I visited a builder of benchtop engraving and routing machines, sold to workshops and schools. Their axes lose steps when a cutter catches, and the job is scrapped. They want a closed loop stepper motor, one per axis, 20,000 a year. Their own drive powers the windings, reads the encoder and corrects any lag.

**Performance**
- 3 N m at standstill, 1.8 degrees a step, 1,000-line encoder.
- Working speed 1,000 rpm; 2,000 rpm lightly loaded. Torque may fall with speed.
- Rotor inertia under 900 g cm2, for quick reversals.
- 10,000 running hours at 1,000 rpm.
- Belt pull of 75 N across the shaft, 20 mm in front of the mounting face, and 15 N of end push.

**Fit**
- 60 mm square frame, at most 120 mm behind the mounting face. One side may rise 15 mm further, cables not counted. Mass up to 1.7 kg.
- NEMA 23 face: 38.1 mm pilot, four M4 cap screws on a 47.14 mm square, put in from behind with a long key.
- Their pulley takes an 8 mm shaft, 30 mm long.

**Electrical**
- 48 V drive, up to 5 A peak a phase. The encoder input takes 5 V differential A and B. The machine finds its own zero at start, and nothing needs holding with the power off.
- Their harness is one four-core and one six-core cable, both 6.5 mm across, leaving towards the shaft end. A 50 N tug must not reach the connections. A damaged cable must be replaceable with hand tools, without disturbing the rotor.

**Surroundings**
- Dry indoor use, up to 40 °C, IP40.

The maker is a mid-sized motor works with its own machining, winding, assembly and test. Its suppliers cover plastics, rubber, castings, forgings, sintered parts, presswork, sheet metal, extrusions, springs, gears, electronics, plating and painting, besides the usual catalogue parts.

**Design reasoning**

**Torque out of a 60 mm square**

The hard number is 3 N m from 5 A. I take a hybrid motor with 50 rotor teeth. A tooth pitch is 7.2 degrees, and four steps to a pitch give 1.8. Eight stator poles stand 45 degrees apart, which is 6.25 pitches, so each pole is a quarter pitch on from the last and two phases serve all eight.

Torque with one phase on is about teeth × flux linkage × current, so I need 3 / (50 × 5) = 0.012 Wb. Four poles of 23 turns make 92 turns, which leaves 0.13 mWb a pole. Six teeth, each 2.5 degrees wide on an 18.5 mm radius, make 4.84 mm of tooth. Over 26 mm of core of one polarity that is 126 mm2, so the teeth must swing about 1 T. That is possible with neodymium and a small air gap, but without much to spare. I set the gap at 0.05 mm.

A separate housing tube would take its wall from both sides of the 60 mm, so the stator stack is itself the outer wall. Its corners are recessed to pass the M4 heads with just under 0.4 mm to spare, and the recesses run the whole length for the key. The bore is 37 mm. A solid steel rotor of 36.9 × 58 mm has π/32 × 7.7 × 5.8 × 3.69⁴ = 813 g cm2, less about 100 for the tooth gaps and the narrower magnets. A 39 mm bore would raise the remaining 710 to about 880, with almost nothing in hand, and leave less room for copper.

One long rotor unit would have a single magnet feeding two 26 mm cores. I use two units instead, each with two 13 mm cores and a 3 mm N42SH ring between them. The ring's face is 771 mm2, against 504 mm2 of pole teeth over one core; a 26 mm core would double that second figure. A third unit would add 29 mm and make the motor 137 mm long. The 58 mm of rotor lies inside a 62.5 mm stack.

**Turns against speed**

Each pole carries 0.8 mm wire. Four coils hold 14.4 m, or 0.5 ohm. With 5 A peak sine currents the loss is 2 × 3.54² × 0.5 = 12.5 W cold. The price of the torque is back-voltage: 3 N m at 5 A means 0.6 V s/rad, or 63 V at 1,000 rpm, which is more than the 48 V supply. Torque therefore falls well before that speed. Fewer turns would help there and lose the standstill figure, so I keep 23, and the working speed stays open.

**Keeping a 0.05 mm gap open**

The belt decides the bearings. Their centres lie 6.8 and 77.7 mm behind the face, so 75 N at 20 mm in front puts 75 × 97.7 / 70.9 = 103 N on the front one. Plain bushes need running clearance that this gap can't give. I take two shielded 6000 ball bearings. At 200 N, which covers preload and push, a 4.6 kN rating gives (4,600 / 200)³ = 12,000 million turns, or 200,000 hours at 1,000 rpm. Grease will set the life.

The shaft is stainless 303, which is non-magnetic, so it doesn't short the magnets. Where the 8 mm end meets the front journal, bending is 75 × 22.3 / 50.3 = 33 MPa and torsion 3,000 / 100.5 = 30 MPa, together about 61 MPa. A factor of 2.7 for the sharp step makes 165 MPa, under 303's yield of 190 and its fatigue strength of about 240. Under the cores it is 12.6 mm thick, and the belt bows it by about 0.003 mm.

Each cap has a spigot in the stator bore, turned in the same chucking as its bearing seat. The bore is honed after stacking and the cores are ground on the shaft. A wave washer behind the rear bearing pushes the rotor forward with 47 N, so a 15 N push doesn't move it. A shim at the front, chosen for each motor, takes up the stack's length and leaves 0.3 mm of float.

**One rotor sheet, two tooth positions**

The two cores of a unit must stand half a tooth apart. I put the teeth a quarter pitch off a flat in the bore, so a core that is turned over lands half a pitch on, and one die serves all four. The shaft's flat is 0.04 mm tight on theirs, and an indexing fixture holds the cores as they go on.

Both laminations are 0.5 mm electrical steel from progressive dies, locked by half-sheared pegs. The last sheet of a stack has holes instead.

**Insulation and ends**

Folded polyester film lines each slot and stands 0.9 mm out of both ends of the stack, under moulded PBT insulators. The rear insulator has grooved posts that hold all 16 coil ends under their holes in a ring-shaped board. The board joins the coils and carries the motor socket on a tab. Hand-spliced leads would need no board, but they mean 16 loose ends on every motor.

Caps and encoder cover are A380 die castings. The volume pays for the dies, and only the locating faces and diameters and the holes are machined. Four M3 × 75 screws tie the caps through the stack and reach 4.5 mm into the rear cap. The cover's M3 × 25 screws enter the same four threads from behind by 5.7 mm. The cover therefore comes off while the motor stays clamped.

**Encoder**

It sits behind the rear bearing, away from belt and chips. A magnetic sensor would be smaller, but it would sit near the rotor's magnets and the windings. I use an optical disc of 1,000 lines in a forked reader: 4,000 counts a turn, or 20 to a step. The fork is 1.7 mm wide, so a 0.18 mm disc with 0.3 mm of float clears each prong by 0.61 mm. Two dowels locate the reader to the bearing seat, and a slot lets the board slide in round the shaft. A line driver, not in the model yet, must be added to the board to send differential A and B; there is no index channel, as the machine finds its own zero.

**Cables**

Both leave forward from a glass-filled nylon hood on top. A sleeve crimped on both jackets is too large for the hood's mouth and takes the tug, and a bulkhead stops it against a push. Inside, the cores run slack to latching plugs. The motor plug carries 5.5 A a way. A rubber grommet closes the mouth.

**Putting it together**

Stack and hone the stator, fit liners and insulators, wind, varnish, press on the board and solder. Press the cores on the shaft with the magnets bonded between them, grind, wash, and only then magnetise, because chips would cling. Press on the bearings. Lay the chosen shim in the front cap, set the stator on it, and lower the rotor between guided centres, since the magnets pull it to the bore. Add washer, rear cap and tie screws, and paint. Gasket, disc and hub, encoder board and its plug, cover, motor plug, sleeve with grommet, and hood follow. One sleeve holds both jackets, so a damaged cable is changed as a ready-crimped pair: take off the hood, and the cover for the encoder plug. The rotor isn't touched.

**Check against the brief**

- Frame and length: met, 60 mm square and 108.3 mm of 120; the hood rises 13.2 mm of 15.
- Mass: met by estimate, about 1.5 kg of 1.7 (stack 0.6, rotor 0.5, copper 0.13, the rest about 0.25).
- NEMA 23 face, M4 screws and 8 × 30 mm shaft: met, with a 38.1 mm pilot and 4.6 mm holes on a 47.14 mm square.
- 1.8 degrees and 1,000 lines: met. Differential A and B: to be tested once the line driver is on the board.
- 3 N m: to be tested. I estimate 3.1 with 5 A in one phase and 3.4 with the current shared, a thin margin.
- 1,000 and 2,000 rpm: not shown. Against 63 and 126 V of back-voltage the 48 V drive must advance the current, which the builder has yet to confirm. The torque left has to be worked out from the winding's inductance, then tested; if it is too little, I must ask for more volts, or for more amperes and wind fewer turns.
- Inertia: met, about 710 g cm2 of 900.
- End push: met, 15 N against 47 N.
- Belt pull: met for strength, 165 MPa against 190 at the shaft's step; that the rotor stays clear of the bore under it is to be worked out and tested.
- 10,000 hours: to be tested. The bearings' rating gives 200,000, but the grease sets the life.
- 40 °C: to be tested, after a heat sum with the copper's loss when hot and the iron's. The plugs are rated for 105 °C and the code disc for 100 °C.
- IP40: to be tested. There is no shaft seal, only bearing shields.
- 5 A a phase and two 6.5 mm cables leaving forward: met for the cables. The motor plug is rated 5.5 A a way, but its own heating belongs in that heat sum before 5 A is shown.
- 50 N tug: to be tested on the crimp.
- Cable replacement: met, but both cables are changed together.

The weak spot is the air gap. I estimate that the fits can use 0.042 mm of the 0.05 at worst, and the belt takes 0.003 more, which leaves 0.005 for the give of the bearings, the magnets' side pull and the rotor's growth when warm. These have to be worked out before release; if they need more, the fits must tighten or the gap must grow, at a cost in torque. It makes honing, grinding and the turned seats the operations to watch.

design.py (build123d, millimetres) builds the pieces and their assembly, and ends with product, the parts list, where each made piece names the folder of its shop programs. Its other words: bodies: what moves as one, the first standing still; joins: how the copies of a body hold; joints: a tree, each at 0 in the pose drawn; flexible: thin and springy; cables: drawn only; order: each copy with the way it comes from, and how far; show: about six seconds of the product at work; stands: false if it is held, hung or bolted down; mounted: what a wall, door or bench holds; in_place: wound, tied or threaded where it sits; yearly: how many are made in a year; spec: the ratings, loads, sizes and flows of such a product; drives: what moves each axis; tools: tool points with their payload; tolerances: datums, sizes and fits that matter, by piece. Part 1 of 2:

FILE: design.py
"""Closed-loop hybrid stepper motor: 60 mm frame, 3 N m, 1.8 degrees a step, 1,000-line optical encoder.

The motor's pieces are built about their own Z, which is the shaft's axis and points to the rear; their Y is up.
Sizes that end in _AT count along that axis from the mounting face.
"""

from math import atan2, cos, degrees, dist, pi, radians, sin, tan

from build123d import *


# Body
FRAME = 60
FLANGE_R = 3.5
EAR = 6
BAND = 40  # width of a side between two corner recesses
BAND_R = 2.5
RECESS_R = 3.8
RECESS_SET = 0.5  # the recess is sunk this far, to clear the head of an M4 cap screw
FRONT_CAP = 11
SHEET = 0.5
STATOR_SHEETS = 125
STACK = STATOR_SHEETS * SHEET
REAR_CAP = 12
SEAM = 0.8
SEAM_EDGE = 0.4  # chamfer on the cover's rim
EAR_EDGE, EAR_BLEND = 0.5, 0.4  # round on the ears' back edges, and their blend into the body
INDEX_R, INDEX_DEPTH = 0.6, 0.3  # notch in one recess of each sheet; every sheet lies a quarter turn on from the last
COVER = 22
REAR_CAP_AT = FRONT_CAP + STACK
COVER_AT = REAR_CAP_AT + REAR_CAP + SEAM

# Mounting face to NEMA 23, which 60 mm (NEMA 24) motors share
PILOT_D = 38.1
PILOT_H = 1.6
MOUNT_PITCH = 47.14
MOUNT_D = 4.6

# Tie screws and cover screws stand in line, one pair on each side
TIE = (26.5, 16.9)
TIE_M = 3
TIE_HOLE = 3.4
TIE_LENGTH, TIE_THREAD = 75, 18
COVER_SCREW = 25
NOTCH_W = 6.4
NOTCH_DEPTH = 3
COVER_STEP = 3.5

# Die castings
DRAFT_OUT = 1.5
DRAFT_IN = 3
COVER_DRAFT_OUT = 1
COVER_DRAFT_IN = 2
STOCK = 0.4  # left on faces that are machined
CAST_R = 0.8
ROOT_R = 0.5  # at the foot of the rim and the bosses
PAD_W = 34  # milled flat under the hood
PAD_DRAFT = 3  # the die shuts on this slope at the lead notch
BEARING_PLAY = 0.007  # the middle of H6, so that the outer rings slide
SPIGOT_UNDER = 0.4  # the spigot is turned this far past the seating face
ROOM = 27.9  # axis to the flats of the caps' eight-sided room for the coil ends
ROOM_R = 3
FRONT_WALL = 3.3  # leaves 1.5 in front of the coil ends
FRONT_COVE = 1.6  # keeps a wall behind the screw notches
REAR_WALL = 2
SPIGOT_H = 1.2  # centres a cap in the stator's bore
SPIGOT_PLAY = 0.016
LEAD_IN = 0.3
RELIEF_D = 20  # frees the bearing's shield and inner ring
RELIEF = 0.6
SHAFT_HOLE = 11
TAB_NOTCH = 16.2  # way for the terminal board's tab and the motor plug
CORE_NOTCH = 12  # way for the encoder's cores
RIM = 26.6  # raised rim of the rear cap that locates gasket and cover
RIM_W = 1.6
RIM_H = 2
COVER_ROOM = RIM + 0.2
COVER_WALL = 2.2
COVER_R = 1
COVER_NOTCH = 9
STOP_D, STOP_L = 3, 8  # ribs in the cover that land on the rim and limit the gasket's squeeze
GASKET = 1  # free thickness
GASKET_INSET = 0.1

# Stator lamination
POLES = 8
BORE = 37
YOKE = 26.5  # axis to the slots' floors
NECK = 6
NECK_FOOT = 21  # axis to where the neck widens into the shoe
SHOE_TIP = 1.7
SLOT_R = 0.8
POLE_TEETH = 6
POLE_PITCH = 7  # degrees
POLE_TOOTH = 2.5  # degrees
TOOTH_DEPTH = 1
GAP_FLOOR = 0.6  # width of a tooth gap at its floor
PEG_D = 2  # half-sheared pegs lock each sheet into the next
PEG_H = 0.25

# Winding: 23 turns a pole, four poles in series, 0.5 ohm a phase
LINER = 0.25  # folded polyester film
LINER_OVER = 0.9  # stands out of each end of the stack, under the insulator
LINER_LENGTH = STACK + 2 * LINER_OVER
LINER_LIP = 3.2  # flap that lies on the back of the shoe
LINING = LINER + 0.05  # the insulators overhang the iron by this
PAD = LINER_OVER + 0.2  # an insulator stands on a pad on each pole
CROWN = 0.7  # rounded top of an insulator's arm
BOBBIN_H = 6.4
FRONT_BOBBIN_WALL_H = 5.6  # the front insulator's outer wall stops short of the cap's cove
BOBBIN_WALL = 1.1
BOBBIN_IN = 19.4  # radius inside the coil flanges
BOBBIN_DRAFT = 0.6
FLANGE_SPAN = 33  # degrees
LUG_R = 1.8  # lugs in the slots' corners locate the insulator
LUG_DEPTH = 2.5
WIRE = 0.8
WIRE_PITCH = 0.9
ROWS = 5
LAYERS = 5
FIRST_ROW = 21.8
COIL_START = (-5.3, 20.6)  # the first wire lies on the back of the shoe
COIL_FINISH = (8.6, 25.5)  # the last wire lies on the slot's floor
CLIP_W, CLIP_REACH = 2.4, 0.4  # grooved posts hold each coil's two ends under their holes in the board
TAIL = 8.2  # coil ends above the stack
POST = (-9.6, 25.3)  # pegs that locate and hold the terminal board
POST_POLES = (1, 4, 7)  # unevenly spaced, so that the board fits one way only
POST_D, POST_PEG, POST_PRESS = 2.6, 1.5, 0.06
POST_H = 2.6  # the pegs enter the board before the coil ends do

# Terminal board
TERMINAL_T = 1
TERMINAL_OUT = 27
TERMINAL_IN = 39
TAIL_HOLE = 1.2
TAB_W, TAB_OVER, TAB_R = 14.4, 0.5, 1  # carries the motor socket up to the top of the rear cap

# Molex Pico-Lock connectors, keyed and latched, for 105 C: width, depth and height of the socket, ways, pitch
MOTOR_SOCKET = (11.95, 7.6, 2, 4, 2)  # 205338-0004
ENCODER_SOCKET = (12.75, 6.1, 2, 6, 1.5)  # 504050-0691
MOTOR_MOUTH = (0, 29.3)
ENCODER_MOUTH = (3.7, 19.5)
SOCKET_WALL, SOCKET_SKIN, SOCKET_BACK = 1, 0.25, 1.8
PLUG_OUT, PLUG_KEY = 1, 0.5

# Rotor
AIR_GAP = 0.05  # between the honed bore and the ground rotor
ROTOR_D = BORE - 2 * AIR_GAP
ROTOR_TEETH = 50
ROTOR_TOOTH = 2.5  # degrees
TOOTH_SET = 90 / ROTOR_TEETH  # a quarter pitch off the bore's flat: a core that is turned over stands half a tooth on
ROTOR_PEGS = 12  # radius
CORE_SHEETS = 26
CORE = CORE_SHEETS * SHEET
MAGNET_D, MAGNET_BORE, MAGNET = 34, 13.2, 3  # the bore slides over the crests of the shaft's knurl
BEARING_BORE, BEARING_D, BEARING_W = 10, 26, 8  # 6000-2Z/C3
INNER_RING, OUTER_RING = 15.1, 15.7  # where the rings part
BALL_D, BALL_CIRCLE, BALL_PLAY = 4.76, 18, 0.03  # the row of balls is drawn as part of the outer ring
SHIM_D, SHIM_BORE, SHIM = 25.9, 19, 0.5  # DIN 988, chosen from 0.1 to 1 to suit the stack's length
FRONT_BEARING_AT = 2.8
COLLAR_D, COLLAR = 14.5, 2.4  # the front bearing and the first core stop on it
ROTOR_AT = FRONT_BEARING_AT + BEARING_W + COLLAR
UNIT = 2 * CORE + MAGNET
CORES_AT = [ROTOR_AT + unit * UNIT + k * (CORE + MAGNET) for unit in range(2) for k in range(2)]
SOUTH = [False, True, True, False]
SEAT_OVER = 2.5  # the seat runs on past the cores to the rear bearing's shoulder
REAR_BEARING_AT = ROTOR_AT + 2 * UNIT + SEAT_OVER
WAVE_OUT, WAVE_IN, WAVE_T, WAVES = 25.4, 21, 0.4, 3
END_FLOAT = 0.3  # set by the shim; a push on the shaft flattens the washer after this, before cores or disc touch
WAVE_ROOM = WAVE_T + END_FLOAT
WAVE_BITE = 0.2  # drawn this far into its seat, for the preload

# Shaft
SHAFT_D = 8
SHAFT_OUT = 30
SHAFT_CHAMFER = 0.5
FLAT = 0.5
FLAT_LENGTH = 20
SEAT_D = 12.6  # knurled under the cores
SEAT_PRESS = 0.06
SEAT_LEAD = 1  # length of the cores' lead-in
SEAT_FLAT = 5.4  # axis to the flat that clocks the cores, in their bore
FLAT_PRESS = 0.04  # the shaft's flat is tight on theirs, so that no core can stand turned
SHAFT_FLAT = SEAT_FLAT + FLAT_PRESS
JOURNAL_D = BEARING_BORE + 0.01  # m5
JOURNAL_OVER = 0.5  # a journal runs this far past the outer face of its bearing
STUB_D = 6.35  # 1/4 inch encoder shaft
STUB_PLAY = 0.01
STUB_FLAT = 7
CENTRE_D = 2  # 60 degree centre holes

# Encoder
BOSS_D = 5.6
BOSS_H = 3.5
BOSS_RADIUS = 21.5
BOSS_ANGLES = (112.5, 247.5)
DOWEL_D, DOWEL_L, DOWEL_IN = 2.5, 10, 5  # two dowels set the reader's lugs to the bearing seat
DOWEL_POINTS = [(-13.5, y) for y in (10.4, -10.4)]
DOWEL_PRESS, DOWEL_PLAY, DOWEL_HOLE = 0.02, 0.02, 2.6  # in the cap, in the lugs, in the board
DOWEL_DRILL, DOWEL_DRILLED = 2.3, 5.6
BOARD_AT = REAR_CAP_AT + REAR_CAP + BOSS_H
BOARD_T = 1.6
BOARD_D = 49.6
BOARD_SIDE = 13  # axis to the straight edge
BOARD_SLOT = 10  # lets the board slide in round the shaft
BOARD_SCREW = 6
BOARD_HOLE = 2.7
BOARD_R = 1
BOARD_BAY = (-4.5, 20)  # the edge steps down to the socket from here
DISC_D, DISC_T, DISC_BORE = 25.4, 0.18, 12
DISC_ABOVE = 4.7  # board to disc
DISC_AT = BOARD_AT + BOARD_T + DISC_ABOVE
HUB_FLANGE_D, HUB_FLANGE, HUB = 15, 2, 8.5
HUB_D = DISC_BORE - 0.04  # room to centre the track before the glue sets
HUB_AT = DISC_AT - HUB_FLANGE
SET_SCREW_M, SET_SCREW, SET_SCREW_Z, SET_SCREW_KEY = 2.5, 3, 5.5, 1.3
SHAFT_END_AT = HUB_AT + HUB
READER = (11, 12.6, 10.2)  # radial, across, high
READER_IN = 8.5  # axis to the tips of the fork
FORK_DEPTH, FORK_GAP, FORK_LEAD = 5.5, 1.7, 0.5
FORK_ABOVE = DISC_ABOVE + (DISC_T + END_FLOAT) / 2  # the disc clears each prong by 0.61 over the whole end float
READER_LUG, READER_LUG_H, READER_SLOT = 5, 2.5, 0.4
READER_PINS = [(-18.3, y) for y in (3, 1, -1, -3)]  # ground, A, 5 V, B
READER_PIN_D, READER_HOLE = 0.5, 0.8

# Hood
HOOD_AT = 70
HOOD_L, HOOD_W, HOOD_H = 32, 35, 13.2
HOOD_SKIRT = 4.8
HOOD_TOP_W = 19.4
HOOD_TOP_L = 25  # front of the base to the back of the top
HOOD_LEAN = 4  # degrees, front face
HOOD_DRAFT = 1.5
HOOD_R = 0.4
HOOD_WALL = 1.8
HOOD_SCREWS_AT = (76.5, 92.5)
HOOD_SCREW_Y = 13.3
SMALL_M = 2.5
HOOD_SCREW = 8
HOOD_HOLE = 3.1
HOOD_BOSS = 5.8
POCKET_W = 6.5
POCKET_WALL = 1.4
CABLE_D = 6.5
CABLE_Y = 3.7
CABLE_Z = 4.2
MOTOR_CABLE_BEND = (37, 49)  # radius and degrees, in front of the hood
ENCODER_CABLE_BEND = (28, 58)
PHASE_CORE, SIGNAL_CORE, CORE_BEND = 1.3, 0.9, 4
PHASE_LOOP = [(20, 9.8), (26.4, 9.8), (26.4, 1.6), (21, 1.6)]  # corners of the slack, from the hood's front and the motor's top
PHASE_ARCH, SIGNAL_ARCH = 8.5, 12  # height of the last corner, over each plug
MOUTH_W, MOUTH_H = 14.6, 7.8
GROMMET_X = 2.6  # from the hood's front
GROMMET_T, GROMMET_W = 3.8, 16.6
GROMMET_NOSE = 1.8  # reaches into the hood's mouth
GROMMET_SQUEEZE, GROMMET_SINK = 1.3, 0.5  # in all, and the share of it below the cables
GROMMET_HOLE = 6  # grips the jacket
GROMMET_SLIT = 0.4  # each cable is pressed in from its side
FOOT_W, FOOT_H = 15, 2.9  # stands on the insulator, plugs the rear cap's notch and hooks behind the stack
GROMMET_H, GROMMET_R = HOOD_H - HOOD_WALL + GROMMET_SQUEEZE, 0.5
CRIMP_X = GROMMET_X + GROMMET_T  # a sleeve crimped on both jackets, too large for the mouth, takes pull and twist
CRIMP_L, CRIMP_D, CRIMP_HOLE = 3, 8.4, 5.9  # as crimped
BULKHEAD_X, BULKHEAD = CRIMP_X + CRIMP_L + 0.2, 1.2  # stops the sleeve against a push
JACKET_END = 10  # from the hood's front

# ISO 7045 pan heads: thread, head diameter, head height
PAN = {3: (5.6, 2.4), 2.5: (5, 2.1)}

UP = (Align.CENTER, Align.CENTER, Align.MIN)
DOWN = (Align.CENTER, Align.CENTER, Align.MAX)


def polar(radius, angle):
    return radius * cos(radians(angle)), radius * sin(radians(angle))


def turned(point, angle):
    c, s = polar(1, angle)
    return point[0] * c - point[1] * s, point[0] * s + point[1] * c


def rise(run, angle):
    return run * tan(radians(angle))


TIE_POINTS = [turned(TIE, 90 * k) for k in range(4)]
STATOR_HOLES = TIE_POINTS + [(x, -y) for x, y in TIE_POINTS]
STATOR_PEGS = [polar(YOKE, 90 * k) for k in range(4)]
CORE_PEGS = [polar(ROTOR_PEGS, 90 * k) for k in range(4)]
BOSS_POINTS = [polar(BOSS_RADIUS, a) for a in BOSS_ANGLES]
BOSSES = BOSS_POINTS + DOWEL_POINTS
POLE_ANGLE = 360 / POLES
SHOE_ANGLE = ((POLE_TEETH - 1) * POLE_PITCH + POLE_TOOTH) / 2

RECESS = [(FRAME / 2, BAND / 2), (BAND / 2 - RECESS_SET, BAND / 2 - RECESS_SET), (BAND / 2, FRAME / 2)]
RECESS_SPREAD = pi / 4 - atan2(RECESS_SET, FRAME / 2 - RECESS[1][0])
RECESS_FLOOR = dist((0, 0), RECESS[1]) + RECESS_R / sin(RECESS_SPREAD) - RECESS_R
INDEX_POINT = polar(RECESS_FLOOR + INDEX_R - INDEX_DEPTH, 45)


def body_outline():
    """The section of stack, caps and cover: a square with four corner recesses."""
    with BuildSketch() as outline:
        Polygon(*[turned(p, 90 * k) for k in range(4) for p in RECESS], align=None)
        corners = outline.vertices().group_by(lambda v: round(max(abs(v.X), abs(v.Y))))
        fillet(corners[0], RECESS_R)
        fillet([v for v in outline.vertices() if max(abs(v.X), abs(v.Y)) > FRAME / 2 - 0.01], BAND_R)
    return outline.sketch


def drafted_body(start, end, angle):
    """The body's section from z = start, where it has its full size, drafted toward z = end."""
    with BuildPart() as body:
        extrude(Plane.XY.offset(start) * body_outline(), end - start)
        draft(body.faces().filter_by(lambda f: abs(f.normal_at().Z) < 0.5), Plane.XY.offset(start), angle)
    return body.part


def octagon(apothem, radius):
    with BuildSketch() as shape:
        RegularPolygon(apothem, POLES, major_radius=False, rotation=POLE_ANGLE / 2)
        fillet(shape.vertices(), radius)
    return shape.sketch


def slot_corners(lip=None):
    """One winding slot, from the tip of the top pole's shoe (or from lip along its back) round to the next pole's."""
    tip, foot = Vector(polar(BORE / 2 + SHOE_TIP, 90 + SHOE_ANGLE)), Vector(-NECK / 2, NECK_FOOT)
    if lip:
        tip = foot + (tip - foot).normalized() * lip
    half = [(tip.X, tip.Y), (foot.X, foot.Y), (foot.X, YOKE)]
    apex = polar(YOKE / cos(pi / POLES), 90 + POLE_ANGLE / 2)
    return half + [apex] + [turned((-x, y), POLE_ANGLE) for x, y in half[::-1]]


def slot():
    corners = slot_corners()
    mouth = [polar(BORE / 2 - 1, 90 + a) for a in (POLE_ANGLE - SHOE_ANGLE, SHOE_ANGLE)]
    with BuildSketch() as shape:
        Polygon(*mouth[::-1], *corners[::-1], align=None)
        fillet([v for v in shape.vertices() if Vector(v).length > NECK_FOOT], SLOT_R)
    return shape.sketch


def tooth_gap(radius, span, depth):
    """A gap between two teeth, on +X: straight at the tips, tapering to its floor. A negative depth points inward."""
    x, y = polar(radius, span / 2)
    side = [(x - depth / 2, y), (x + depth / 3, y), (radius + depth, GAP_FLOOR / 2)]
    corners = side + [(x, -y) for x, y in side[::-1]]
    with BuildSketch() as shape:
        Polygon(*(corners[::-1] if depth > 0 else corners), align=None)
    return shape.sketch


POLE_GAPS = [POLE_ANGLE * pole + POLE_PITCH * (k + 1 - POLE_TEETH / 2) for pole in range(POLES) for k in range(POLE_TEETH - 1)]


def stator_section():
    with BuildSketch() as section:
        add(body_outline())
        Circle(BORE / 2, mode=Mode.SUBTRACT)
        with PolarLocations(0, POLES):
            add(slot(), mode=Mode.SUBTRACT)
        with Locations([Rot(Z=a) for a in POLE_GAPS]):
            add(tooth_gap(BORE / 2, POLE_PITCH - POLE_TOOTH, TOOTH_DEPTH), mode=Mode.SUBTRACT)
        with Locations(STATOR_HOLES):
            Circle(TIE_HOLE / 2, mode=Mode.SUBTRACT)
        with Locations(INDEX_POINT):
            Circle(INDEX_R, mode=Mode.SUBTRACT)
    return section.sketch


def rotor_section():
    with BuildSketch() as section:
        Circle(ROTOR_D / 2)
        with PolarLocations(0, ROTOR_TEETH, start_angle=TOOTH_SET):
            add(tooth_gap(ROTOR_D / 2, 360 / ROTOR_TEETH - ROTOR_TOOTH, -TOOTH_DEPTH), mode=Mode.SUBTRACT)
        with BuildSketch(mode=Mode.SUBTRACT):
            Circle((SEAT_D - SEAT_PRESS) / 2)
            with Locations((SEAT_FLAT, 0)):
                Rectangle(SEAT_D, SEAT_D, align=(Align.MIN, Align.CENTER), mode=Mode.SUBTRACT)
    return section.sketch


def lamination(section, pegs, last):
    """A sheet with half-sheared pegs; the last of a stack has holes for its neighbour's."""
    with BuildPart() as sheet:
        extrude(section, SHEET)
        with Locations(pegs):
            Cylinder(PEG_D / 2, SHEET if last else PEG_H, align=UP, mode=Mode.SUBTRACT)
            if not last:
                with Locations((0, 0, PEG_H)):
                    Cylinder(PEG_D / 2 + 0.005, SHEET, align=UP)
    return sheet.part


def make_stator_lamination():
    return lamination(stator_section(), STATOR_PEGS, last=False)


def make_stator_end_lamination():
    return lamination(stator_section(), STATOR_PEGS, last=True)


def make_rotor_lamination():
    return lamination(rotor_section(), CORE_PEGS, last=False)


def make_rotor_end_lamination():
    return lamination(rotor_section(), CORE_PEGS, last=True)


def coil_runs():
    """The straight runs of wire along a pole, in winding order: (x, y, layer)."""
    runs, side = [(*COIL_START, 0)], 1
    for layer in range(LAYERS):
        for k in range(1 if layer else 0, 2 * ROWS):
            row = ROWS - 1 - k // 2 if layer % 2 else k // 2
            runs.append((side * (NECK / 2 + LINING + WIRE / 2 + layer * WIRE_PITCH), FIRST_ROW + row * WIRE_PITCH, layer))
            side = -side
    return [*runs[:-2], (*COIL_FINISH, LAYERS - 1)]


def coil_corners():
    """The wire's centre line as corners with their bend radii; z = 0 is the middle of the stack."""
    runs, corners = coil_runs(), []
    for k, (a, b) in enumerate(zip(runs, runs[1:])):
        radius = CROWN + WIRE / 2 + b[2] * WIRE_PITCH
        z = (STACK / 2 + PAD + radius) * (1 if k % 2 else -1)
        corners += [(Vector(*a[:2], z), radius), (Vector(*b[:2], z), radius)]
    ends = [(Vector(*run[:2], STACK / 2 + TAIL), 0) for run in (runs[0], runs[-1])]
    return [ends[0], *corners, ends[1]]


COIL_ENDS = [COIL_START, COIL_FINISH]


def make_coil():
    corners = coil_corners()
    with BuildPart() as coil:
        with BuildLine() as path:
            here = corners[0][0]
            for (before, _), (corner, radius), (after, _) in zip(corners, corners[1:], corners[2:]):
                way_in, way_out = (corner - before).normalized(), (after - corner).normalized()
                Line(here, corner - way_in * radius)
                here = corner + way_out * radius
                TangentArc(corner - way_in * radius, here, tangent=way_in)
            Line(here, corners[-1][0])
        with BuildSketch(Plane(corners[0][0], z_dir=(0, 0, -1))):
            Circle(WIRE / 2)
        sweep(path=path.wire())
    return coil.part


def make_slot_liner():
    with BuildPart() as liner:
        with BuildSketch():
            with BuildLine():
                FilletPolyline(*slot_corners(LINER_LIP), radius=SLOT_R)
                offset(amount=LINER, side=Side.LEFT)
            make_face()
        extrude(amount=LINER_LENGTH)
    return liner.part


def lined_slot():
    with BuildSketch() as shape:
        add(slot())
        offset(amount=-LINING, kind=Kind.INTERSECTION)
    return shape.sketch


def lug():
    with BuildSketch() as shape:
        with Locations(polar((YOKE - LINING) / cos(pi / POLES), 90 + POLE_ANGLE / 2)):
            Circle(LUG_R)
        add(lined_slot(), mode=Mode.INTERSECT)
    return shape.sketch


def insulator(wall_top):
    """Lies on an end of the stack at z = 0: a pad, an arm and a flange for each coil, and a wall that joins them above the liners' ends."""
    inside, high, wall = YOKE - LINING, BOBBIN_H - PAD, wall_top - PAD
    with BuildPart() as ring:
        extrude(Plane.XY.offset(PAD) * octagon(inside + BOBBIN_WALL, ROOM_R), wall, taper=BOBBIN_DRAFT)
        room = Plane.XY.offset(wall_top) * octagon(inside + rise(wall, BOBBIN_DRAFT) + 0.02, SLOT_R)
        extrude(room, -wall, taper=BOBBIN_DRAFT, mode=Mode.SUBTRACT)
        with BuildSketch(Plane.XY.offset(-LUG_DEPTH)):
            with PolarLocations(0, POLES):
                add(lug())
        extrude(amount=LUG_DEPTH + PAD)
        with BuildSketch(Plane.XY.offset(PAD)):
            with PolarLocations(inside / cos(pi / POLES), POLES, start_angle=POLE_ANGLE / 2):
                Circle(LUG_R)
            add(octagon(inside + BOBBIN_WALL / 2, ROOM_R), mode=Mode.INTERSECT)
        extrude(amount=BOBBIN_WALL)
        with BuildPart(mode=Mode.PRIVATE) as bobbin:
            with BuildSketch():
                side = [*slot_corners()[:2], (-NECK / 2, inside + BOBBIN_WALL)]
                Polygon((0, 0), *[(-x, y) for x, y in side], *side[::-1], align=None)
                Circle(BOBBIN_IN, mode=Mode.SUBTRACT)
            extrude(amount=PAD)
            with BuildSketch(Plane.XZ.offset(-inside - BOBBIN_WALL / 2)):
                with Locations((0, PAD)):
                    SlotOverall(NECK + 2 * LINING, 2 * CROWN)
                    Rectangle(2 * NECK, 2 * CROWN, align=(Align.CENTER, Align.MAX), mode=Mode.SUBTRACT)
            extrude(amount=inside - BOBBIN_IN - 0.1)
            with BuildSketch(Plane.XY.offset(PAD)):
                Circle(BOBBIN_IN + BOBBIN_WALL)
                Circle(BOBBIN_IN, mode=Mode.SUBTRACT)
                Polygon((0, 0), polar(YOKE, 90 - FLANGE_SPAN / 2), polar(YOKE, 90 + FLANGE_SPAN / 2), align=None, mode=Mode.INTERSECT)
            extrude(amount=high, taper=BOBBIN_DRAFT)
        with PolarLocations(0, POLES):
            add(bobbin.part)
    return ring.part


def make_front_insulator():
    return insulator(FRONT_BOBBIN_WALL_H)


def wire_clip(back):
    """A grooved post round a wire on the z axis. It opens toward +Y, and reaches back into its wall."""
    with BuildPart() as clip:
        with BuildSketch(Plane.XY.offset(PAD)):
            with Locations((0, CLIP_REACH)):
                Rectangle(CLIP_W, CLIP_REACH + back, align=(Align.CENTER, Align.MAX))
            SlotCenterPoint((0, WIRE), (0, 0), WIRE, mode=Mode.SUBTRACT)
        extrude(amount=BOBBIN_H - PAD, taper=BOBBIN_DRAFT)
    return clip.part


POST_POINTS = [turned(POST, POLE_ANGLE * pole) for pole in POST_POLES]


def make_rear_insulator():
    start_clip = Pos(COIL_START) * Rot(Z=-degrees(atan2(*COIL_START))) * wire_clip(dist((0, 0), COIL_START) - BOBBIN_IN - BOBBIN_WALL / 4)
    finish_clip = Pos(COIL_FINISH) * Rot(Z=180) * wire_clip(YOKE - LINING + BOBBIN_WALL / 2 - COIL_FINISH[1])
    with BuildPart() as rear:
        add(insulator(BOBBIN_H))
        with PolarLocations(0, POLES):
            add([start_clip, finish_clip])
        with BuildSketch(Plane.XY.offset(PAD)):
            with Locations(POST_POINTS):
                Circle(POST_D / 2)
        extrude(amount=BOBBIN_H - PAD, taper=BOBBIN_DRAFT)
        with Locations([(*p, BOBBIN_H) for p in POST_POINTS]):
            Cylinder((POST_PEG + POST_PRESS) / 2, POST_H, align=UP)
        chamfer(rear.edges().group_by(Axis.Z)[-1], LEAD_IN)
    return rear.part


TAIL_POINTS = [[turned(end, POLE_ANGLE * pole) for end in COIL_ENDS] for pole in range(POLES)]


def make_terminal_board():
    with BuildPart() as board:
        with BuildSketch() as outline:
            add(octagon(TERMINAL_OUT, ROOM_R))
            Rectangle(TAB_W, MOTOR_MOUTH[1] + TAB_OVER, align=(Align.CENTER, Align.MIN))
            fillet([v for v in outline.vertices() if abs(abs(v.X) - TAB_W / 2) < 0.01 and v.Y > YOKE], TAB_R)
            Circle(TERMINAL_IN / 2, mode=Mode.SUBTRACT)
            with Locations([p for pole in TAIL_POINTS for p in pole]):
                Circle(TAIL_HOLE / 2, mode=Mode.SUBTRACT)
            with Locations(POST_POINTS):
                Circle(POST_PEG / 2, mode=Mode.SUBTRACT)
        extrude(amount=TERMINAL_T)
    return board.part


def cap_room(depth, cove=0):
    """Cored out of a cap whose seating face is z = 0: the room for the coil ends round the bearing boss."""
    top = -SPIGOT_H - STOCK
    with BuildPart() as room:
        extrude(Plane.XY.offset(top) * octagon(ROOM - rise(top, DRAFT_IN), ROOM_R), depth - top, taper=DRAFT_IN)
        if cove:
            chamfer(room.edges().group_by(Axis.Z)[-1], cove)
        with Locations((0, 0, top)):
            Cone(BORE / 2 + STOCK * 0.75, BORE / 2 + STOCK * 0.75 + rise(depth - top, DRAFT_OUT), depth - top, align=UP, mode=Mode.SUBTRACT)
        fillet(room.edges().group_by(Axis.Z)[-1], CAST_R)
    return room.part


def bearing_core(seat):
    """Cored out of the bearing boss, with stock on the bore and the shoulder."""
    top, r = -SPIGOT_H - STOCK, BEARING_D / 2 - STOCK * 0.75
    with BuildPart() as core:
        with BuildSketch(Plane.XZ) as section:
            Polygon((0, top), (r, top), (r - rise(seat - top, DRAFT_IN), seat - STOCK), (RELIEF_D / 2, seat - STOCK),
                    (RELIEF_D / 2 - RELIEF, seat + RELIEF), (0, seat + RELIEF), align=None)
            fillet([v for v in section.vertices() if v.X > 0 and v.Y > top + 1], CAST_R)
        revolve(axis=Axis.Z)
    return core.part


def cap_turning(seat):
    """Turned off a cap in one chucking: seating face, spigot, bearing seat and the shaft's hole."""
    spigot, bore = (BORE - SPIGOT_PLAY) / 2, (BEARING_D + BEARING_PLAY) / 2
    with BuildPart() as chips:
        with BuildSketch(Plane.XZ):
            Polygon((0, -EAR), (FRAME, -EAR), (FRAME, 0), (spigot + SPIGOT_H, 0), (spigot + SPIGOT_H, SPIGOT_UNDER),
                    (spigot, SPIGOT_UNDER), (spigot, LEAD_IN - SPIGOT_H), (spigot - LEAD_IN, -SPIGOT_H), (bore + LEAD_IN, -SPIGOT_H),
                    (bore, LEAD_IN - SPIGOT_H), (bore, seat), (SHAFT_HOLE / 2, seat), (SHAFT_HOLE / 2, COVER), (0, COVER), align=None)
        revolve(axis=Axis.Z)
    return chips.part


def screw_notch(z, depth):
    """A drafted notch that runs from the screw out through the side, sunk from z by depth (up, if positive)."""
    with BuildPart() as notch:
        with BuildSketch(Plane.XY.offset(z)):
            with Locations((TIE[0] + NOTCH_W / 2, TIE[1])):
                SlotCenterToCenter(NOTCH_W, NOTCH_W + rise(abs(depth), DRAFT_IN))
        extrude(amount=depth, taper=DRAFT_IN)
    return notch.part


FRONT_FACE = Location((0, 0, FRONT_CAP), (180, 0, 0))  # the front cap's seating face, looking into the cap
FRONT_SEAT = FRONT_CAP - FRONT_BEARING_AT + SHIM
REAR_SEAT = REAR_BEARING_AT + BEARING_W + WAVE_ROOM - REAR_CAP_AT
FRONT_PARTING = EAR - EAR_EDGE


def front_cap_flange():
    """What the front half of the die forms; it parts where the ears' back edges round off."""
    with BuildPart() as flange:
        with BuildSketch(Plane.XY.offset(FRONT_PARTING)):
            RectangleRounded(FRAME, FRAME, FLANGE_R)
        extrude(amount=-FRONT_PARTING - STOCK, taper=DRAFT_OUT)
        with BuildSketch(Plane.XY.offset(-STOCK)):
            Circle(PILOT_D / 2 + STOCK)
        extrude(amount=-PILOT_H, taper=DRAFT_IN)
        with PolarLocations(0, 4):
            add(screw_notch(-STOCK, NOTCH_DEPTH + STOCK), mode=Mode.SUBTRACT)
    return flange.part


def cap_boss():
    """The part of a bearing boss that stands out of the cap."""
    with BuildPart() as boss:
        with Locations((0, 0, -SPIGOT_H - STOCK)):
            Cylinder(BORE / 2 + 2, 2 * SPIGOT_H, align=UP)
    return boss.part


def front_cap_back():
    """Behind the parting: the ears' rounded backs, and the body that blends into them."""
    body = drafted_body(FRONT_PARTING, FRONT_CAP + STOCK, DRAFT_OUT)
    with BuildPart() as blend:
        with Locations((0, 0, EAR)):
            Box(FRAME + EAR, FRAME + EAR, EAR_EDGE, align=DOWN)
        add(body)
        fillet(blend.faces().filter_by(Plane.XY).sort_by(Axis.Z)[1].inner_wires()[0].edges(), EAR_BLEND)
        with BuildSketch(Plane.XY.offset(EAR)):
            RectangleRounded(FRAME - 2 * EAR_EDGE, FRAME - 2 * EAR_EDGE, FLANGE_R - EAR_EDGE)
        extrude(amount=EAR_EDGE, taper=45, mode=Mode.INTERSECT)
    with BuildPart() as back:
        with BuildSketch():
            RectangleRounded(FRAME, FRAME, FLANGE_R)
        extrude(amount=EAR)
        fillet(back.edges().group_by(Axis.Z)[-1], EAR_EDGE)
        split(bisect_by=Plane.XY.offset(FRONT_PARTING))
        add([body, blend.part])
    return back.part


def front_cap_casting():
    with BuildPart() as casting:
        add(front_cap_flange())
        add(front_cap_back())
        with Locations(FRONT_FACE):
            add(cap_boss())
            add(cap_room(FRONT_CAP - FRONT_WALL, FRONT_COVE), mode=Mode.SUBTRACT)
            add(bearing_core(FRONT_SEAT), mode=Mode.SUBTRACT)
    return casting.part


MOUNT_POINTS = [turned((MOUNT_PITCH / 2, MOUNT_PITCH / 2), 90 * k) for k in range(4)]


def make_front_cap():
    with BuildPart() as cap:
        add(front_cap_casting())
        with Locations(FRONT_FACE):
            add(cap_turning(FRONT_SEAT), mode=Mode.SUBTRACT)
        with BuildSketch(Plane.XZ):
            Polygon((0, -EAR), (FRAME, -EAR), (FRAME, 0), (PILOT_D / 2, 0), (PILOT_D / 2, LEAD_IN - PILOT_H), (PILOT_D / 2 - LEAD_IN, -PILOT_H), (0, -PILOT_H), align=None)
        revolve(axis=Axis.Z, mode=Mode.SUBTRACT)
        with Locations(MOUNT_POINTS):
            Hole(MOUNT_D / 2)
        with Locations(TIE_POINTS):
            Hole(TIE_HOLE / 2)
    return cap.part


def hood_pad(length):
    """Stock on top of a casting, from its open face back, for the hood's flat seat."""
    with BuildPart() as pad:
        with BuildSketch(Plane.XY.offset(-STOCK)):
            with Locations((0, FRAME / 2)):
                Rectangle(PAD_W, 2 * (STOCK + rise(length, PAD_DRAFT)))
            with Locations((0, FRAME / 2 - 1)):
                Rectangle(PAD_W, 2)
        extrude(amount=length + STOCK, taper=PAD_DRAFT)
    return pad.part


def lead_notch(x, width, depth):
    """An opening in the top wall, from the open face back."""
    with BuildPart() as notch:
        with BuildSketch(Plane.XZ.offset(-FRAME / 2 - 2)) as section:
            half = width / 2
            Polygon((x - half, -1), (x + half, -1), (x + half - rise(depth, DRAFT_IN), depth), (x - half + rise(depth, DRAFT_IN), depth), align=None)
            fillet(section.vertices().group_by(Axis.Y)[-1], CAST_R)
        extrude(amount=FRAME / 2 + 2 - BOARD_D / 2)
    return notch.part


def rear_cap_shell():
    """The rear cap's outside, as its die's cavity forms it."""
    with BuildPart() as shell:
        add(drafted_body(-STOCK, REAR_CAP, COVER_DRAFT_OUT))
        add(hood_pad(REAR_CAP))
        extrude(Plane.XY.offset(REAR_CAP) * octagon(RIM, ROOM_R), RIM_H, taper=DRAFT_IN)
        extrude(Plane.XY.offset(REAR_CAP + RIM_H) * octagon(RIM - RIM_W + 0.1, ROOM_R - 1), -RIM_H, taper=DRAFT_IN, mode=Mode.SUBTRACT)
        with Locations([(*p, REAR_CAP) for p in BOSSES]):
            Cone(BOSS_D / 2 + rise(BOSS_H + STOCK, DRAFT_IN), BOSS_D / 2, BOSS_H + STOCK, align=UP)
        seat, floor = shell.faces().filter_by(Plane.XY).filter_by_position(Axis.Z, REAR_CAP - 0.01, REAR_CAP + 0.01).sort_by(SortBy.AREA)
        fillet([*floor.edges(), *seat.inner_wires()[0].edges()], ROOT_R)
    return shell.part


def rear_cap_casting():
    with BuildPart() as casting:
        add(rear_cap_shell())
        add(cap_boss())
        add(cap_room(REAR_CAP - REAR_WALL), mode=Mode.SUBTRACT)
        add(bearing_core(REAR_SEAT), mode=Mode.SUBTRACT)
        add(lead_notch(MOTOR_MOUTH[0], TAB_NOTCH, REAR_CAP - REAR_WALL), mode=Mode.SUBTRACT)
    return casting.part


def hood_seat(screws_z):
    """Milled off the top of a casting: the flat and two tapped holes for the hood."""
    with BuildPart() as chips:
        with Locations((0, FRAME / 2, 0)):
            Box(FRAME, EAR, FRAME, align=(Align.CENTER, Align.MIN, Align.CENTER))
        with BuildSketch(Plane.XZ.offset(-FRAME / 2)):
            with Locations((-HOOD_SCREW_Y, screws_z), (HOOD_SCREW_Y, screws_z)):
                Circle(SMALL_M / 2)
        extrude(amount=HOOD_SCREW)
    return chips.part


def make_rear_cap():
    with BuildPart() as cap:
        add(rear_cap_casting())
        add(cap_turning(REAR_SEAT), mode=Mode.SUBTRACT)
        add(hood_seat(HOOD_SCREWS_AT[0] - REAR_CAP_AT), mode=Mode.SUBTRACT)
        with Locations(TIE_POINTS):
            Hole(TIE_M / 2)
        with Locations((0, 0, REAR_CAP + BOSS_H)):
            Box(FRAME, FRAME, EAR, align=UP, mode=Mode.SUBTRACT)
            with Locations(DOWEL_POINTS):
                CounterSinkHole((DOWEL_D - DOWEL_PRESS) / 2, DOWEL_D / 2 + LEAD_IN, DOWEL_IN, 90)
                Hole(DOWEL_DRILL / 2, DOWEL_DRILLED)
        with Locations(BOSS_POINTS):
            Hole(SMALL_M / 2)
    return cap.part


def make_cover_gasket():
    with BuildPart() as gasket:
        with BuildSketch():
            add(body_outline())
            offset(amount=-GASKET_INSET)
            add(octagon(RIM + ROOT_R, ROOM_R), mode=Mode.SUBTRACT)
            with Locations(TIE_POINTS):
                Circle(TIE_HOLE / 2, mode=Mode.SUBTRACT)
        extrude(amount=GASKET)
    return gasket.part


def cover_shell():
    """The cover's outside: the body's section with a step for each screw."""
    with BuildPart() as shell:
        add(drafted_body(-STOCK, COVER, COVER_DRAFT_OUT))
        fillet(shell.edges().group_by(Axis.Z)[-1], COVER_R)
        add(hood_pad(HOOD_AT + HOOD_L - COVER_AT))
        with BuildSketch(Plane.XY.offset(COVER)):
            with PolarLocations(0, 4):
                with Locations((TIE[0] + NOTCH_W / 2, TIE[1] + NOTCH_W / 2)):
                    RectangleRounded(2 * NOTCH_W, 2 * NOTCH_W, NOTCH_W / 2)
        extrude(amount=-COVER_STEP, taper=DRAFT_IN, mode=Mode.SUBTRACT)
    return shell.part


STOP_Z = RIM_H - SEAM


def cover_casting():
    depth = COVER - COVER_WALL
    with BuildPart() as casting:
        add(cover_shell())
        with BuildPart(mode=Mode.SUBTRACT) as room:
            extrude(Plane.XY.offset(-STOCK) * octagon(COVER_ROOM + rise(STOCK, COVER_DRAFT_IN), ROOM_R + 0.2), depth + STOCK, taper=COVER_DRAFT_IN)
            fillet(room.edges().group_by(Axis.Z)[-1], 2)
        with BuildSketch(Plane.XY.offset(depth)):
            with PolarLocations(COVER_ROOM, 4, start_angle=45):
                SlotCenterToCenter(STOP_L - STOP_D, STOP_D + 2 * rise(depth - STOP_Z, COVER_DRAFT_IN), rotation=90)
        extrude(amount=STOP_Z - depth, taper=COVER_DRAFT_IN)
        add(lead_notch(ENCODER_MOUTH[0], CORE_NOTCH, COVER_NOTCH), mode=Mode.SUBTRACT)
    return casting.part


def make_encoder_cover():
    with BuildPart() as cover:
        add(cover_casting())
        with BuildPart(mode=Mode.SUBTRACT):  # the rim is faced, and its edge broken
            with Locations((0, 0, SEAM_EDGE)):
                Box(2 * FRAME, 2 * FRAME, EAR, align=DOWN)
            add(drafted_body(SEAM_EDGE, 0, -45), mode=Mode.SUBTRACT)
        add(hood_seat(HOOD_SCREWS_AT[1] - COVER_AT), mode=Mode.SUBTRACT)
        with Locations(TIE_POINTS):
            Hole(TIE_HOLE / 2)
    return cover.part


# The shaft's lands from front to rear: diameter, and where each ends
SHAFT_LANDS = [
    (SHAFT_D, FRONT_BEARING_AT - JOURNAL_OVER),
    (JOURNAL_D, FRONT_BEARING_AT + BEARING_W),
    (COLLAR_D, ROTOR_AT),
    (SEAT_D, REAR_BEARING_AT),
    (JOURNAL_D, REAR_BEARING_AT + BEARING_W + JOURNAL_OVER),
    (SHAFT_D, HUB_AT),
    (STUB_D - STUB_PLAY, SHAFT_END_AT),
]
CENTRE_DEPTH = rise(CENTRE_D / 2, 60)


def make_shaft():
    (shaft_r, nose), (journal_r, front_shoulder), (collar_r, core_stop), (seat_r, rear_shoulder), (_, rear_journal), (_, hub_stop), (stub_r, tail) = [(d / 2, z) for d, z in SHAFT_LANDS]
    with BuildPart() as shaft:
        with BuildSketch(Plane.XZ):
            Polygon(
                (0, CENTRE_DEPTH - SHAFT_OUT), (CENTRE_D / 2, -SHAFT_OUT),
                (shaft_r - SHAFT_CHAMFER, -SHAFT_OUT), (shaft_r, SHAFT_CHAMFER - SHAFT_OUT), (shaft_r, nose),
                (journal_r - LEAD_IN, nose), (journal_r, nose + LEAD_IN), (journal_r, front_shoulder),
                (collar_r, front_shoulder), (collar_r, core_stop), (seat_r, core_stop),
                (seat_r, rear_shoulder - SEAT_LEAD), (seat_r - LEAD_IN, rear_shoulder),
                (journal_r, rear_shoulder), (journal_r, rear_journal - LEAD_IN), (journal_r - LEAD_IN, rear_journal),
                (shaft_r, rear_journal), (shaft_r, hub_stop),
                (stub_r, hub_stop), (stub_r, tail - LEAD_IN), (stub_r - LEAD_IN, tail),
                (CENTRE_D / 2, tail), (0, tail - CENTRE_DEPTH), align=None)
        revolve(axis=Axis.Z)
        with Locations((SHAFT_D / 2 - FLAT, 0, -SHAFT_OUT)):
            Box(SHAFT_D, SHAFT_D, FLAT_LENGTH, align=(Align.MIN, Align.CENTER, Align.MIN), mode=Mode.SUBTRACT)
        with Locations((SHAFT_FLAT, 0, core_stop)):
            Box(SEAT_D, SEAT_D, rear_shoulder - core_stop, align=(Align.MIN, Align.CENTER, Align.MIN), mode=Mode.SUBTRACT)
        with Locations((STUB_D / 2 - FLAT, 0, SHAFT_END_AT)):
            Box(SHAFT_D, SHAFT_D, STUB_FLAT, align=(Align.MIN, Align.CENTER, Align.MAX), mode=Mode.SUBTRACT)
    return shaft.part


def ring(outside, bore, height):
    with BuildPart() as part:
        Cylinder(outside / 2, height, align=UP)
        Hole(bore / 2)
    return part.part


def make_bearing_shim():
    return ring(SHIM_D, SHIM_BORE, SHIM)


def make_magnet():
    return ring(MAGNET_D, MAGNET_BORE, MAGNET)


def make_bearing_inner_ring():
    with BuildPart() as inner:
        add(ring(INNER_RING, BEARING_BORE, BEARING_W))
        with Locations((0, 0, BEARING_W / 2)):
            Torus(BALL_CIRCLE / 2, BALL_D / 2 + BALL_PLAY, mode=Mode.SUBTRACT)
    return inner.part


def make_bearing_outer_ring():
    with BuildPart() as outer:
        Cylinder(BEARING_D / 2, BEARING_W, align=UP)
        chamfer(outer.edges().filter_by(GeomType.CIRCLE), LEAD_IN)
        Hole(OUTER_RING / 2)
        with Locations((0, 0, BEARING_W / 2)):
            Torus(BALL_CIRCLE / 2, BALL_D / 2)
    return outer.part


def make_wave_washer():
    height, steps = WAVE_ROOM + WAVE_BITE - WAVE_T, 12
    with BuildPart() as washer:
        for wave in range(WAVES):
            angles = [360 / WAVES * (wave + k / steps) for k in range(steps + 1)]
            ends = [(*polar(1, a + 90), 0) for a in (angles[0], angles[-1])]
            rims = [Edge.make_spline([(*polar(size / 2, a), height * (1 - cos(radians(WAVES * a))) / 2) for a in angles], ends) for size in (WAVE_IN, WAVE_OUT)]
            extrude(Face.make_surface_from_curves(*rims), WAVE_T, dir=(0, 0, 1))
    return washer.part


def make_disc_hub():
    with BuildPart() as hub:
        Cylinder(HUB_FLANGE_D / 2, HUB_FLANGE, align=UP)
        Cylinder(HUB_D / 2, HUB, align=UP)
        Hole(STUB_D / 2)
        rims = hub.edges().filter_by(GeomType.CIRCLE).group_by(Axis.Z)
        chamfer(rims[-1] + rims[0].sort_by(SortBy.RADIUS)[:1], LEAD_IN)
        with BuildSketch(Plane.YZ):
            with Locations((0, SET_SCREW_Z)):
                Circle(SET_SCREW_M / 2)
        extrude(amount=HUB_D, mode=Mode.SUBTRACT)
    return hub.part


def make_code_disc():
    return ring(DISC_D, DISC_BORE, DISC_T)


def encoder_board_outline():
    with BuildSketch() as outline:
        Circle(BOARD_D / 2)
        with Locations((BOARD_SIDE, 0)):
            Rectangle(BOARD_D, BOARD_D, align=(Align.MIN, Align.CENTER), mode=Mode.SUBTRACT)
        with Locations(BOARD_BAY):
            Rectangle(BOARD_D, BOARD_D, align=(Align.MIN, Align.MIN), mode=Mode.SUBTRACT)
        with Locations((BOARD_SIDE, 0)):
            SlotCenterToCenter(2 * BOARD_SIDE, BOARD_SLOT, mode=Mode.SUBTRACT)
        fillet([v for v in outline.vertices() if v.X > BOARD_SIDE - 1 or v.Y > BOARD_BAY[1] - 1], BOARD_R)
    return outline.sketch


def make_encoder_board():
    with BuildPart() as board:
        extrude(encoder_board_outline(), BOARD_T)
        with Locations(BOSS_POINTS):
            Hole(BOARD_HOLE / 2)
        with Locations(DOWEL_POINTS):
            Hole(DOWEL_HOLE / 2)
        with Locations(READER_PINS):
            Hole(READER_HOLE / 2)
    return board.part


def make_encoder_reader():
    """Stands on the board at z = 0; its fork opens toward the axis. One lug has a hole for its dowel, the other a slot."""
    with BuildPart() as reader:
        with Locations((-READER_IN, 0, 0)):
            Box(*READER, align=(Align.MAX, Align.CENTER, Align.MIN))
        chamfer(reader.edges().filter_by(Axis.Z).group_by(Axis.X)[-1], 2)
        with Locations((-READER_IN, 0, FORK_ABOVE)):
            Box(FORK_DEPTH, READER[1], FORK_GAP, align=(Align.MAX, Align.CENTER, Align.CENTER), mode=Mode.SUBTRACT)
        chamfer(reader.edges().filter_by(Axis.Y).group_by(Axis.X)[-1].filter_by_position(Axis.Z, FORK_ABOVE - FORK_GAP, FORK_ABOVE + FORK_GAP), FORK_LEAD)
        with BuildSketch():
            SlotCenterPoint((DOWEL_POINTS[0][0], 0), DOWEL_POINTS[0], READER_LUG)
            with Locations(DOWEL_POINTS[0]):
                Circle((DOWEL_D + DOWEL_PLAY) / 2, mode=Mode.SUBTRACT)
            with Locations(DOWEL_POINTS[1]):
                SlotCenterToCenter(READER_SLOT, DOWEL_D + DOWEL_PLAY, rotation=90, mode=Mode.SUBTRACT)
        extrude(amount=READER_LUG_H)
        with Locations(READER_PINS):
            Cylinder(READER_PIN_D / 2, BOARD_T + 0.8, align=DOWN)
    return reader.part


def make_reader_dowel():
    with BuildPart() as dowel:
        Cylinder(DOWEL_D / 2, DOWEL_L, align=UP)
        chamfer(dowel.edges().filter_by(GeomType.CIRCLE), DOWEL_D / 10)
    return dowel.part


def plug_nose(width, depth, height):
    """The part of a plug that enters its socket, from the mouth at y = 0; two cut corners key it."""
    with BuildPart() as nose:
        with Locations((0, 0, height / 2)):
            Box(width - 2 * SOCKET_WALL, depth - SOCKET_BACK, height - 2 * SOCKET_SKIN, align=(Align.CENTER, Align.MAX, Align.CENTER))
        chamfer(nose.edges().filter_by(Axis.Y).group_by(Axis.Z)[-1], PLUG_KEY)
    return nose.part


def socket(width, depth, height):
    with BuildPart() as housing:
        Box(width, depth, height, align=(Align.CENTER, Align.MAX, Align.MIN))
        add(plug_nose(width, depth, height), mode=Mode.SUBTRACT)
    return housing.part


def plug(width, depth, height):
    with BuildPart() as housing:
        add(plug_nose(width, depth, height))
        with Locations((0, 0, height / 2)):
            Box(width - SOCKET_WALL, PLUG_OUT, height - SOCKET_SKIN, align=(Align.CENTER, Align.MIN, Align.CENTER))
    return housing.part


def make_encoder_socket():
    return socket(*ENCODER_SOCKET[:3])


def make_encoder_plug():
    return plug(*ENCODER_SOCKET[:3])


def make_motor_socket():
    return socket(*MOTOR_SOCKET[:3])


def make_motor_plug():
    return plug(*MOTOR_SOCKET[:3])


def hood_body(wall=0):
    """The hood's outside, or with wall its inside: x runs back from its front, z up from the motor."""
    half, skirt, top = HOOD_W / 2 - wall, HOOD_SKIRT - wall / 2, HOOD_H - wall
    lean, front = rise(skirt, HOOD_DRAFT), GROMMET_X - rise(top, HOOD_DRAFT) if wall else 0
    with BuildPart() as body:
        with BuildSketch(Plane.YZ):
            side = [(half, 0), (half - lean, skirt), (HOOD_TOP_W / 2 - wall / 2, top)]
            Polygon(*side, *[(-y, z) for y, z in side[::-1]], align=None)
        extrude(amount=HOOD_L)
        with BuildSketch(Plane.XZ):
            Polygon((front, 0), (HOOD_L - wall, 0), (HOOD_L - wall - lean, skirt), (HOOD_TOP_L - wall / 2, top), (GROMMET_X if wall else rise(top, HOOD_LEAN), top), align=None)
        extrude(amount=HOOD_W, both=True, mode=Mode.INTERSECT)
    return body.part


HOOD_POINTS = [(x - HOOD_AT, side * HOOD_SCREW_Y) for x in HOOD_SCREWS_AT for side in (-1, 1)]


def hood_shell():
    with BuildPart() as shell:
        add(hood_body())
        fillet([e for e in shell.edges() if e.center().Z > 0], HOOD_R)
        with BuildSketch(Plane.XY.offset(HOOD_H)):
            with Locations([(x, y * (1 + POCKET_W / 2 / HOOD_SCREW_Y)) for x, y in HOOD_POINTS]):
                SlotCenterToCenter(POCKET_W, POCKET_W, rotation=90)
        extrude(amount=HOOD_SKIRT - HOOD_H, taper=HOOD_DRAFT / 2, mode=Mode.SUBTRACT)
    return shell.part


def hood_mouth():
    with BuildSketch() as mouth:
        Trapezoid(MOUTH_W + 2 * rise(CABLE_Z, DRAFT_IN), MOUTH_H, 90 - DRAFT_IN, align=(Align.CENTER, Align.MIN))
        fillet(mouth.vertices().group_by(Axis.Y)[-1], CABLE_D / 2)
    return mouth.sketch

def make_cable_hood():
    between = HOOD_SCREWS_AT[1] - HOOD_SCREWS_AT[0] - POCKET_W - 2 * POCKET_WALL
    roof = HOOD_H - HOOD_WALL
    with BuildPart() as hood:
        add(hood_shell())
        with BuildPart(mode=Mode.SUBTRACT) as room:
            with BuildSketch() as plan:
                Rectangle(HOOD_L, 2 * (HOOD_SCREW_Y - POCKET_WALL) - POCKET_W, align=(Align.MIN, Align.CENTER))
                with Locations((sum(HOOD_SCREWS_AT) / 2 - HOOD_AT, 0)):
                    Rectangle(between, HOOD_W)
                with Locations((HOOD_POINTS[-1][0] + POCKET_W / 2 + POCKET_WALL, 0)):
                    Rectangle(between, HOOD_W, align=(Align.MIN, Align.CENTER))
                fillet(plan.vertices(), 1)
            extrude(amount=HOOD_H)
            draft(room.faces().filter_by(lambda f: abs(f.normal_at().Z) < 0.5), Plane.XY, HOOD_DRAFT / 2)
            with BuildPart():  # cored out under the screws' seats, round their bosses
                Box(HOOD_L, HOOD_W, HOOD_SKIRT - HOOD_WALL, align=(Align.MIN, Align.CENTER, Align.MIN))
                with Locations(HOOD_POINTS):
                    Cone(HOOD_BOSS / 2, HOOD_BOSS / 2 + rise(HOOD_SKIRT, HOOD_DRAFT), HOOD_SKIRT, align=UP, mode=Mode.SUBTRACT)
            add(hood_body(HOOD_WALL), mode=Mode.INTERSECT)
        with BuildSketch(Plane.XY.offset(roof + HOOD_WALL / 2)):
            with Locations((BULKHEAD_X + BULKHEAD / 2, 0)):
                Rectangle(BULKHEAD + rise(roof, HOOD_DRAFT / 2), 2 * HOOD_SCREW_Y - POCKET_W - POCKET_WALL)
        extrude(amount=HOOD_SKIRT - HOOD_WALL - roof - HOOD_WALL / 2, taper=HOOD_DRAFT / 2)
        extrude(Plane.YZ * hood_mouth(), BULKHEAD_X + 2 * BULKHEAD, mode=Mode.SUBTRACT)
        with Locations(HOOD_POINTS):
            Cone(HOOD_HOLE / 2 + rise(HOOD_SKIRT, HOOD_DRAFT), HOOD_HOLE / 2, HOOD_SKIRT, align=UP, mode=Mode.SUBTRACT)
    return hood.part


def make_cable_grommet():
    """Drawn free, with its holes along z: it is taller than its room, so that the hood squeezes it onto the jackets."""
    with BuildPart() as grommet:
        with BuildSketch():
            with Locations((0, -GROMMET_SINK)):
                RectangleRounded(GROMMET_W, GROMMET_H, GROMMET_R, align=(Align.CENTER, Align.MIN))
        extrude(amount=GROMMET_T)
        extrude(hood_mouth(), -GROMMET_NOSE)
        with Locations((MOTOR_MOUTH[0], 0, GROMMET_T)):
            Box(FOOT_W, FOOT_H, HOOD_AT + CRIMP_X - REAR_CAP_AT, align=(Align.CENTER, Align.MAX, Align.MAX))
        with BuildSketch():
            with Locations((-CABLE_Y, CABLE_Z), (CABLE_Y, CABLE_Z)):
                Circle(GROMMET_HOLE / 2)
            with Locations((-GROMMET_W / 2, CABLE_Z), (GROMMET_W / 2, CABLE_Z)):
                Rectangle(GROMMET_HOLE, GROMMET_SLIT)
        extrude(amount=GROMMET_T, both=True, mode=Mode.SUBTRACT)
    return grommet.part


def make_cable_crimp_sleeve():
    with BuildPart() as sleeve:
        with BuildSketch():
            SlotCenterToCenter(2 * CABLE_Y, CRIMP_D)
            with Locations((-CABLE_Y, 0), (CABLE_Y, 0)):
                Circle(CRIMP_HOLE / 2, mode=Mode.SUBTRACT)
        extrude(amount=CRIMP_L)
    return sleeve.part


def pan_screw(thread, length):
    head, height = PAN[thread]
    with BuildPart() as screw:
        with BuildSketch(Plane.XZ):
            with BuildLine():
                Polyline((head * 0.28, height), (0, height), (0, -length), (thread * 0.38, -length), (thread / 2, thread * 0.12 - length), (thread / 2, 0), (head / 2, 0), (head / 2, height * 0.4))
                TangentArc((head / 2, height * 0.4), (head * 0.28, height), tangent=(-0.1, 1))
            make_face()
        revolve(axis=Axis.Z)
        with BuildSketch(Plane.XZ):
            Polygon((-thread / 2, height), (-0.4, height * 0.3), (0.4, height * 0.3), (thread / 2, height), align=None)
        blade = extrude(amount=thread / 8, both=True, mode=Mode.SUBTRACT)
        add(blade, rotation=(0, 0, 90), mode=Mode.SUBTRACT)
    return screw.part


def make_tie_screw():
    return pan_screw(TIE_M, TIE_LENGTH)


def make_cover_screw():
    return pan_screw(TIE_M, COVER_SCREW)


def make_hood_screw():
    return pan_screw(SMALL_M, HOOD_SCREW)


def make_board_screw():
    return pan_screw(SMALL_M, BOARD_SCREW)


def make_set_screw():
    with BuildPart() as screw:
        Cylinder(SET_SCREW_M / 2, SET_SCREW, align=DOWN)
        chamfer(screw.edges().sort_by(Axis.Z)[0], LEAD_IN)
        with BuildSketch():
            RegularPolygon(SET_SCREW_KEY / 2, 6, major_radius=False)
        extrude(amount=-1.2, mode=Mode.SUBTRACT)
    return screw.part


AXIS_Z = FRAME / 2
MOTOR = Location(Plane((0, 0, AXIS_Z), x_dir=(0, 1, 0), z_dir=(1, 0, 0)))
FLIP = Rot(180, 0, 0)
TERMINAL_AT = REAR_CAP_AT + BOBBIN_H
PARTS_AT = BOARD_AT + BOARD_T


def at(z, point=(0, 0), turn=0):
    """A place on the motor, z behind the mounting face."""
    return MOTOR * Pos(*point, z) * Rot(Z=turn)


def core_sheet(core, sheet):
    """A sheet's place in its core; the south cores are turned over."""
    return (at(CORES_AT[core] + CORE) * FLIP if SOUTH[core] else at(CORES_AT[core])) * Pos(Z=sheet * SHEET)


def spot(z, point=(0, 0)):
    return [z, point[0], point[1] + AXIS_Z]


if __name__ == "__main__":
    stator_lamination, rotor_lamination, rotor_end_lamination = make_stator_lamination(), make_rotor_lamination(), make_rotor_end_lamination()
    slot_liner, coil, dowel = make_slot_liner(), make_coil(), make_reader_dowel()
    magnet, inner_ring, outer_ring = make_magnet(), make_bearing_inner_ring(), make_bearing_outer_ring()
    tie_screw, cover_screw, hood_screw, board_screw = make_tie_screw(), make_cover_screw(), make_hood_screw(), make_board_screw()
    assembly = Compound(children=[
        at(0) * make_front_cap(),  # Front cap-1
        *[at(FRONT_CAP + k * SHEET, turn=90 * (k % 4)) * stator_lamination for k in range(STATOR_SHEETS - 1)],  # Stator lamination
        at(REAR_CAP_AT - SHEET) * make_stator_end_lamination(),  # Stator end lamination-1
        *[at(FRONT_CAP - LINER_OVER, turn=k * POLE_ANGLE) * slot_liner for k in range(POLES)],  # Slot liner
        at(FRONT_CAP) * FLIP * make_front_insulator(),  # Front insulator-1
        at(REAR_CAP_AT) * make_rear_insulator(),  # Rear insulator-1
        *[at(FRONT_CAP + STACK / 2, turn=k * POLE_ANGLE) * coil for k in range(POLES)],  # Coil
        at(TERMINAL_AT) * make_terminal_board(),  # Terminal board-1
        at(TERMINAL_AT + TERMINAL_T, MOTOR_MOUTH) * make_motor_socket(),  # Motor socket-1
        at(TERMINAL_AT + TERMINAL_T, MOTOR_MOUTH) * make_motor_plug(),  # Motor plug-1
        at(0) * make_shaft(),  # Shaft-1
        *[core_sheet(core, k) * rotor_lamination for core in range(4) for k in range(CORE_SHEETS - 1)],  # Rotor lamination
        *[core_sheet(core, CORE_SHEETS - 1) * rotor_end_lamination for core in range(4)],  # Rotor end lamination
        *[at(z + CORE) * magnet for z in CORES_AT[::2]],  # Magnet
        at(FRONT_BEARING_AT - SHIM) * make_bearing_shim(),  # Bearing shim-1
        *[at(z) * inner_ring for z in (FRONT_BEARING_AT, REAR_BEARING_AT)],  # Bearing inner ring
        *[at(z) * outer_ring for z in (FRONT_BEARING_AT, REAR_BEARING_AT)],  # Bearing outer ring
        at(REAR_BEARING_AT + BEARING_W) * make_wave_washer(),  # Wave washer-1
        at(REAR_CAP_AT) * make_rear_cap(),  # Rear cap-1
        *[at(NOTCH_DEPTH, p) * FLIP * tie_screw for p in TIE_POINTS],  # Tie screw
        at(HUB_AT) * make_disc_hub(),  # Disc hub-1
        at(DISC_AT) * make_code_disc(),  # Code disc-1
        at(HUB_AT + SET_SCREW_Z, (STUB_D / 2 - FLAT + SET_SCREW, 0)) * Rot(Y=90) * make_set_screw(),  # Set screw, thread lock-1
        at(BOARD_AT) * make_encoder_board(),  # Encoder board-1
        at(PARTS_AT) * make_encoder_reader(),  # Encoder reader-1
        *[at(BOARD_AT - DOWEL_IN, p) * dowel for p in DOWEL_POINTS],  # Reader dowel
        at(PARTS_AT, ENCODER_MOUTH) * make_encoder_socket(),  # Encoder socket-1
        at(PARTS_AT, ENCODER_MOUTH) * make_encoder_plug(),  # Encoder plug-1
        *[at(PARTS_AT, p) * board_screw for p in BOSS_POINTS],  # Board screw, thread lock
        at(COVER_AT - SEAM) * make_cover_gasket(),  # Cover gasket-1
        at(COVER_AT) * make_encoder_cover(),  # Encoder cover-1
